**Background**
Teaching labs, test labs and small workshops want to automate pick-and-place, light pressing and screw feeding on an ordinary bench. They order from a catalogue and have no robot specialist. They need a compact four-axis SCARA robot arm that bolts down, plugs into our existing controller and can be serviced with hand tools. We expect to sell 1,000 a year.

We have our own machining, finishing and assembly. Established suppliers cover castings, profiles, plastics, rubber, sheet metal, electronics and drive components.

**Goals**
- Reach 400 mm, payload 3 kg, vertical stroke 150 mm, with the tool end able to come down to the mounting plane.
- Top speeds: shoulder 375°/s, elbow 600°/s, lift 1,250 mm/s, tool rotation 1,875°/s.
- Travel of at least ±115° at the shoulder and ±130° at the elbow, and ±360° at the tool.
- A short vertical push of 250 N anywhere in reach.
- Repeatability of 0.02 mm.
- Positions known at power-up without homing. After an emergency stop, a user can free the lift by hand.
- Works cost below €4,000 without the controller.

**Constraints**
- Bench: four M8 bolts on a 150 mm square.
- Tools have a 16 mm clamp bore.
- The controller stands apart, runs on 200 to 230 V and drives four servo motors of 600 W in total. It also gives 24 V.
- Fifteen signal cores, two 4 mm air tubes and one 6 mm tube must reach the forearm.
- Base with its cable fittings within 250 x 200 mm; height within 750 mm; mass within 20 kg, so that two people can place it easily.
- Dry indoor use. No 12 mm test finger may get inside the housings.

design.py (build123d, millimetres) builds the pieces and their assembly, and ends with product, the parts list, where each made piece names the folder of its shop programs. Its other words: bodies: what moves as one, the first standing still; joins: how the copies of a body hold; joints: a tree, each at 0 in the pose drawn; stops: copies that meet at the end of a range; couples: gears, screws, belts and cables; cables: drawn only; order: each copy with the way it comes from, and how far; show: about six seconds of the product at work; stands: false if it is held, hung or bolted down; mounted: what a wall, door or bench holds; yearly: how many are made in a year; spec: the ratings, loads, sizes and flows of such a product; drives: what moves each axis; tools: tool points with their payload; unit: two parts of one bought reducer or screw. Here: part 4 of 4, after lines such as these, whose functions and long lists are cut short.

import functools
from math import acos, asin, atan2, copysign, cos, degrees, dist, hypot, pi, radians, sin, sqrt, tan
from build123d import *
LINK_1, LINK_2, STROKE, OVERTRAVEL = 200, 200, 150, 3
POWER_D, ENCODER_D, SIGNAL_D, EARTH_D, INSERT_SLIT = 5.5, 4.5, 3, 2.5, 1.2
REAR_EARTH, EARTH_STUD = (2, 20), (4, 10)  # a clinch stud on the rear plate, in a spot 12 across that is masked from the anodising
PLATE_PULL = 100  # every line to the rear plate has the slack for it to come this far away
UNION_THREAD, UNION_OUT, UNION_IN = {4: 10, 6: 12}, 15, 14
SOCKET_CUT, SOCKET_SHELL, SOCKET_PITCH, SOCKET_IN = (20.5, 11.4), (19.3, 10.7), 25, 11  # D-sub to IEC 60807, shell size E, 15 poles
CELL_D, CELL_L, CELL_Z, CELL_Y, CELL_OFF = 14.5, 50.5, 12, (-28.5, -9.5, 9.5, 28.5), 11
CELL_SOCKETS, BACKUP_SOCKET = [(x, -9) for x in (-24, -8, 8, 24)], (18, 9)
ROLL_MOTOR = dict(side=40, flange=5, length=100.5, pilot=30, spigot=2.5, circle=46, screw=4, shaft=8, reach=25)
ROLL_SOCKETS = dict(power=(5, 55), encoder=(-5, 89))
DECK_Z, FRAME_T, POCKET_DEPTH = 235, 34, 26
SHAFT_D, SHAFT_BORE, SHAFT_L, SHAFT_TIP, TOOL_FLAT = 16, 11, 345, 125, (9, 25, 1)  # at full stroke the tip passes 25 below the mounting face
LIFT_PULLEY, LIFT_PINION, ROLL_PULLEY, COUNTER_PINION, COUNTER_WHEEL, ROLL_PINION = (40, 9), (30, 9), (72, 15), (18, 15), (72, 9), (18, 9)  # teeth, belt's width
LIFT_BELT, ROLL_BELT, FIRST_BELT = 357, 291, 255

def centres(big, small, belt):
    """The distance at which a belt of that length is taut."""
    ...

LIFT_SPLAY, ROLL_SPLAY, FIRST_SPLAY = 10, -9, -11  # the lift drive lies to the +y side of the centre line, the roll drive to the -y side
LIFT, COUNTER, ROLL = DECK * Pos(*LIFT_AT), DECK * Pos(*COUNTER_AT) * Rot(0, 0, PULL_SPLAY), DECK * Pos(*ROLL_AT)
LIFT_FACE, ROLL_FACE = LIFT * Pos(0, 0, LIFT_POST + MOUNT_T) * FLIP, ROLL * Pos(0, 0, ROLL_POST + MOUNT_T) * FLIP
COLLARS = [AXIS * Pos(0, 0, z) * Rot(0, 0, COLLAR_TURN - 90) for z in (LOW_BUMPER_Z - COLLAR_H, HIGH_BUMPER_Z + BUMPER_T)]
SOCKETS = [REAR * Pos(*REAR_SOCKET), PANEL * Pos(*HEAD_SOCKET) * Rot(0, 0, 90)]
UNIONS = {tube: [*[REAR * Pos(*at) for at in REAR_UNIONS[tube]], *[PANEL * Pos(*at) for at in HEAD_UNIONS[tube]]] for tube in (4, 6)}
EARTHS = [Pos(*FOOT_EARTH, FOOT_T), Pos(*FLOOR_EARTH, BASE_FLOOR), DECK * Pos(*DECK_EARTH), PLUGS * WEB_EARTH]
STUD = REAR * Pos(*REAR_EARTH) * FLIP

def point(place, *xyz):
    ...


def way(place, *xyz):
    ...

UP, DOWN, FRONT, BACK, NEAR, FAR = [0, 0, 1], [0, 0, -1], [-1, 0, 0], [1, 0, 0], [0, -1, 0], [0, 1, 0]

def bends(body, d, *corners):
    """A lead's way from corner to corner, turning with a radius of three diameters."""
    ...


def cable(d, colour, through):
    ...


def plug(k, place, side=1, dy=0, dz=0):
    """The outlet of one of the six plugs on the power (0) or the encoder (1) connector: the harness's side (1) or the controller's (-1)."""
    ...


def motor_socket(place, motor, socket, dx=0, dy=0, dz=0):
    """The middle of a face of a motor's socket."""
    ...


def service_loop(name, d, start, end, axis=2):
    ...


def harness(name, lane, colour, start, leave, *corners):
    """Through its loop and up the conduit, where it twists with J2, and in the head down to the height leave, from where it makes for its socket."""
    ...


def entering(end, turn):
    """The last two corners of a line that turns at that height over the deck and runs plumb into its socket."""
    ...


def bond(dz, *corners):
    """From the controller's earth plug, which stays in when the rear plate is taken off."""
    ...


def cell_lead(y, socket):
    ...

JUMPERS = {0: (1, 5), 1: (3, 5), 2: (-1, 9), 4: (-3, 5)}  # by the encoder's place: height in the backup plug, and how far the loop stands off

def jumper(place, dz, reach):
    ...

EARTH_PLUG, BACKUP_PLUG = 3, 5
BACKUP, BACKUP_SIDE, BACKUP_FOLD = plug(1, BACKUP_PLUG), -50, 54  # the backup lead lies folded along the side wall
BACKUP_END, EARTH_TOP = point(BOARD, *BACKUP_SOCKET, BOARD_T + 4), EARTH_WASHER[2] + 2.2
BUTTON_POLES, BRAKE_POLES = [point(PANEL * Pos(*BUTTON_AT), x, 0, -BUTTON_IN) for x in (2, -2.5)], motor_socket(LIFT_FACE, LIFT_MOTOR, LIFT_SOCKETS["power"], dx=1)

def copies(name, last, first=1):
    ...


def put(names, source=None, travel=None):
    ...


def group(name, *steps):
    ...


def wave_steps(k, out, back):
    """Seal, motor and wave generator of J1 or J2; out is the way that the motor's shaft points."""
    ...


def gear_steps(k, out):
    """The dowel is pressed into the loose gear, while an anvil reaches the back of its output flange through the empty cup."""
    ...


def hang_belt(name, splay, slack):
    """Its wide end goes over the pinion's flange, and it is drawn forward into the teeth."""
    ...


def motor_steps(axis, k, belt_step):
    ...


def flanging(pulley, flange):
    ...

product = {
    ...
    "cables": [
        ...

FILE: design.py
        harness("J4 encoder", 3, "green", plug(1, 4), 186, *entering(motor_socket(ROLL_FACE, ROLL_MOTOR, ROLL_SOCKETS["encoder"], dz=-1), 163)),
        # Brake: its output, the unswitched 24 V and 0 V to the button, and two cores from there to the J3 motor
        harness("brake", 1, "grey", plug(0, 4), 172, *entering(BUTTON_POLES[0], 172)),
        cable(SIGNAL_D, "grey", bends("forearm", SIGNAL_D, *entering(BUTTON_POLES[1], 170)[::-1], *[(BRAKE_POLES[0] + 10, BRAKE_POLES[1], z) for z in (DECK_Z + 150, BRAKE_POLES[2])], BRAKE_POLES)),
        # The user's line and air
        harness("user", 7, "grey", point(SOCKETS[0], 0, 0, -SOCKET_IN), 168, *entering(point(SOCKETS[1], 0, 0, -SOCKET_IN), 168)),
        *[harness(f"air {k + 1}", lane, "blue", point(UNIONS[4][k], 0, 0, -UNION_IN), 135, *entering(point(UNIONS[4][2 + k], 0, 0, -UNION_IN), 135)) for k, lane in enumerate((11, 10))],
        harness("air 3", 9, "blue", point(UNIONS[6][0], 0, 0, -UNION_IN), 150, *entering(point(UNIONS[6][1], 0, 0, -UNION_IN), 150)),
        # Encoder backup
        *[cell_lead(y, socket) for y, socket in zip(CELL_Y, reversed(CELL_SOCKETS))],
        cable(SIGNAL_D, "red", bends("base", SIGNAL_D, BACKUP, (42, *BACKUP[1:]), *[(x, BACKUP_SIDE, z) for z, run in ((BACKUP[2], (42, -22)), (BACKUP_FOLD, (-22, 20)), (BACKUP_END[2], (20, -59.5))) for x in run],
                                     (-59.5, *BACKUP_END[1:]), BACKUP_END)),
        *[jumper(place, *sizes) for place, sizes in JUMPERS.items()],
        # Protective earth of the rear plate, the plug bracket, the base and the forearm; each lead's ring lug lies under its nut or screw's head and is left off
        bond(4, *[point(STUD, 0, 0, EARTH_STUD[1] + rise) for rise in (15, 0)]),
        bond(-4, *[point(EARTHS[3], 0, 0, EARTH_TOP + rise) for rise in (9, 0)]),
        cable(EARTH_D, "yellow", service_loop("base earth", EARTH_D, plug(0, EARTH_PLUG, dz=-3), point(EARTHS[1], 0, 0, EARTH_TOP))),
        harness("forearm earth", 0, "yellow", plug(0, EARTH_PLUG, dz=3), 150, *entering(point(EARTHS[2], 0, 0, EARTH_TOP), 120)),
    ],
    # The harness comes tested and with its plugs, each of which passes the conduit and its fittings. It is drawn through the band, the cover's window and both fittings;
    # its leads are then pressed into the slits of the strain reliefs, both conduit sockets are screwed home, and it is plugged in before cover and rear plate are closed. It has no step
    # The controller's two cables come made up with the rear plate, its gland and the backup jumpers.
    # The spline nut comes on a transfer sleeve, which the shaft pushes out as it enters with its match mark on the nut's.
    "order": [
        put("Base body-1"), put("Side strip-1", FAR, 30), put("Side strip-2", NEAR, 30),
        group("battery rack", put("Battery rack-1"), put(copies("Standoff", 4), BACK, 30), put(copies("Cell clip", 4), FRONT, 20), put(copies("Clip screw", 8), FRONT, 30), put("Battery board-1", FRONT, 20),
              put(copies("Board screw", 4), FRONT, 20)),
        put("@battery rack", FRONT, 60),
        put(copies("Floor screw", 2), UP, 160), put(copies("Earth washer", 2), UP, 160), put(copies("Earth screw", 2), UP, 160),
        group("shoulder drive", put("Motor adapter-1"), *wave_steps(1, UP, DOWN), put(copies("Arm motor screw", 4), DOWN, 120), *gear_steps(1, UP),
              put("Shoulder flange-1", UP, 40), put(copies("J1 gear screw", 8), DOWN, 150)),
        put("@shoulder drive", UP, 160), put(copies("Flange screw", 8), UP, 40), put(copies("Stop washer", 2), UP, 20), put(copies("Stop screw", 2), UP, 40), put("Conduit fitting-1", UP, 40), put("Strain relief-1", UP, 50),
        put("Conduit socket-1", UP, 40),
        put("Inner arm-1", UP, 50), put(copies("J1 output screw", 8), UP, 40),
        group("stop", put("Stop bush-1"), put("Stop buffer-1", UP, 30)),
        group("forearm", put("Forearm frame-1"), put(copies("Carrier dowel", 2), UP, 20), *gear_steps(2, DOWN), put(copies("J2 gear screw", 6), DOWN, 50), put("@stop", DOWN, 20), put("Bush screw-1", DOWN, 40),
              put("Nose housing-1", DOWN, 30), put(["Spline nut ring-1", "Spline nut-1"], DOWN, 60), put(copies("Nose screw", 6), DOWN, 50)),
        put("@forearm", UP, 60), put(copies("J2 output screw", 6), DOWN, 40),
        flanging("Roll pulley", "Roll flange-1"), put("@roll pulley", UP, 40), put(copies("Pulley screw", 4), UP, 40),
        group("countershaft", put("Bearing block-1"), put(["Bearing outer ring-1", "Bearing inner ring-1"], DOWN, 20), put("Bearing spacer-1", UP, 30), put(["Bearing outer ring-2", "Bearing inner ring-2"], UP, 20),
              put("Countershaft-1", DOWN, 60), put("Support ring-1", UP, 20), put(["Pinion key-1", "Wheel key-1"], way(COUNTER, 1, 0, 0), 40), put("Counter pinion-1", DOWN, 30),
              put("Wheel washer-2", DOWN, 20), put("Pinion screw-1", DOWN, 20), hang_belt("Roll belt-1", ROLL_SPLAY, 20)),
        put("@countershaft", UP, 60), put("Tension block-1", UP, 30), put(copies("Block washer", 4), UP, 60), put(copies("Block screw", 6), UP, 60), put("Pull screw-1", way(COUNTER, 1, 0, 0), 40),
        put("Nut carrier-1", UP, 60), put(copies("Carrier screw", 4), UP, 60),
        flanging("Counter wheel", "Roll flange-2"), put("@counter wheel", UP, 40), put("Wheel washer-1", UP, 20), put("Wheel screw-1", UP, 30),
        put(["Shaft-1", "Ball nut-1", "Ball nut ring-1"], UP, 200), put(copies("Ring screw", 4), UP, 220),
        flanging("Lift pulley", "Lift flange-1"), put("@lift pulley", UP, 200), put(copies("Pulley screw", 8, 5), UP, 200),
        put(["Lift post-1", "Roll post-1"], UP, 80), put(copies("Post foot screw", 6), DOWN, 60),
        motor_steps("Roll", 2, hang_belt("First roll belt-1", FIRST_SPLAY, 20)), put("@roll drive", UP, 120),
        motor_steps("Lift", 1, hang_belt("Lift belt-1", LIFT_SPLAY, centres(LIFT_PULLEY, LIFT_PINION, LIFT_BELT))), put("@lift drive", UP, 210),
        put(copies("Post washer", 6), UP, 160), put(copies("Post screw", 6), UP, 160), put(copies("Tension screw", 2), BACK, 30),
        put("Stop bridge-1", UP, 210), put(copies("Bridge screw", 2), UP, 220),
        put("Bumper-1", DOWN, 60), put("Stop collar-1", DOWN, 60), put("Bumper-2", UP, 40), put("Stop collar-2", UP, 40), put(copies("Collar screw", 2), way(COLLARS[0], 1, 0, 0), 50),
        group("elbow motor", put("Seal holder-1"), put("Holder O-ring-1", DOWN, 20), *wave_steps(2, DOWN, UP)),
        put("@elbow motor", UP, 220), put(copies("Arm motor screw", 8, 5), UP, 120), put("Earth washer-3", UP, 120), put("Earth screw-3", UP, 120),
        put(copies("Head leg", 2), UP, 230), put(copies("Leg screw", 4), UP, 230),
        group("head", put("Head panel-1"), put(["Conduit fitting-2", *copies("Small air union", 4, 3), "Large air union-2", "User socket-2"], UP, 40), put(["Brake button body-1", "Brake button cap-1"], UP, 60),
              put(["Fitting nut-1", *copies("Small panel nut", 4, 3), *copies("Large panel nut", 3, 2)], DOWN, 30), put(copies("Jack screw", 4, 3), UP, 50), put("Strain relief-2", UP, 50), put("Conduit socket-2", UP, 40)),
        put("@head", UP, 50), put(copies("Panel screw", 4), UP, 60),
        group("cover", put("Cover-1"), put("Cap-1", UP, 30), put(copies("Cap screw", 3), DOWN, 290), put("Cap plug-1", UP, 40)),
        put("@cover", UP, 270), put("Band-1", UP, 290), put(copies("Band screw", 4), UP, 290), put(copies("Cover screw", 4), UP, 80),
        group("plugs", put("Plug bracket-1"), put(["Connector-1", "Encoder connector-1"], FRONT, 40), put(copies("Connector screw", 4), FRONT, 30), put("Earth washer-4", NEAR, 20), put("Earth screw-4", NEAR, 30)),
        group("rear plate", put("Rear plate-1"), put("Earth stud-1", BACK, 20), put("Earth washer-5", FRONT, 20), put("Earth nut-1", FRONT, 20),
              put(["Cable gland-1", *copies("Small air union", 2), "Large air union-1", "User socket-1"], BACK, 40),
              put(["Gland nut-1", *copies("Small panel nut", 2), "Large panel nut-1"], FRONT, 30), put(copies("Jack screw", 2), BACK, 50), put("@plugs", FRONT, 30), put(copies("Bracket screw", 2), BACK, 30)),
        put("@rear plate", BACK, PLATE_PULL), put(copies("Plate screw", 8, 5), BACK, 50),
        put(copies("Cell", 4), FRONT, 40), put("Front plate-1", FRONT, 30), put(copies("Plate screw", 4), FRONT, 30),
        put(copies("Table washer", 4), UP, 30), put(copies("Table bolt", 4), UP, 50),
    ],
    "show": [
        {"move": {"J1": -60, "J2": -70, "J4": 90}, "seconds": 1.1}, {"move": {"J3": -110}, "seconds": 0.5}, {"move": {"J3": 0}, "seconds": 0.5},
        {"move": {"J1": 70, "J2": 80, "J4": -270}, "seconds": 1.7}, {"move": {"J3": -110}, "seconds": 0.5}, {"move": {"J3": 0}, "seconds": 0.5},
        {"move": {"J1": 0, "J2": 0, "J4": 0}, "seconds": 1.2},
    ],
    "stands": False,
    "mounted": ["Base body-1", *copies("Table bolt", 4)],
    "spec": {"grams": 18000, "volts": 230, "watts": 600, "mates": [["Base body-1", "holes 150"]], "loads": [{"on": "Shaft-1", "newtons": 250, "way": UP, "at": [-LINK_1 - LINK_2, 0, SHAFT_TIP]}]},
}
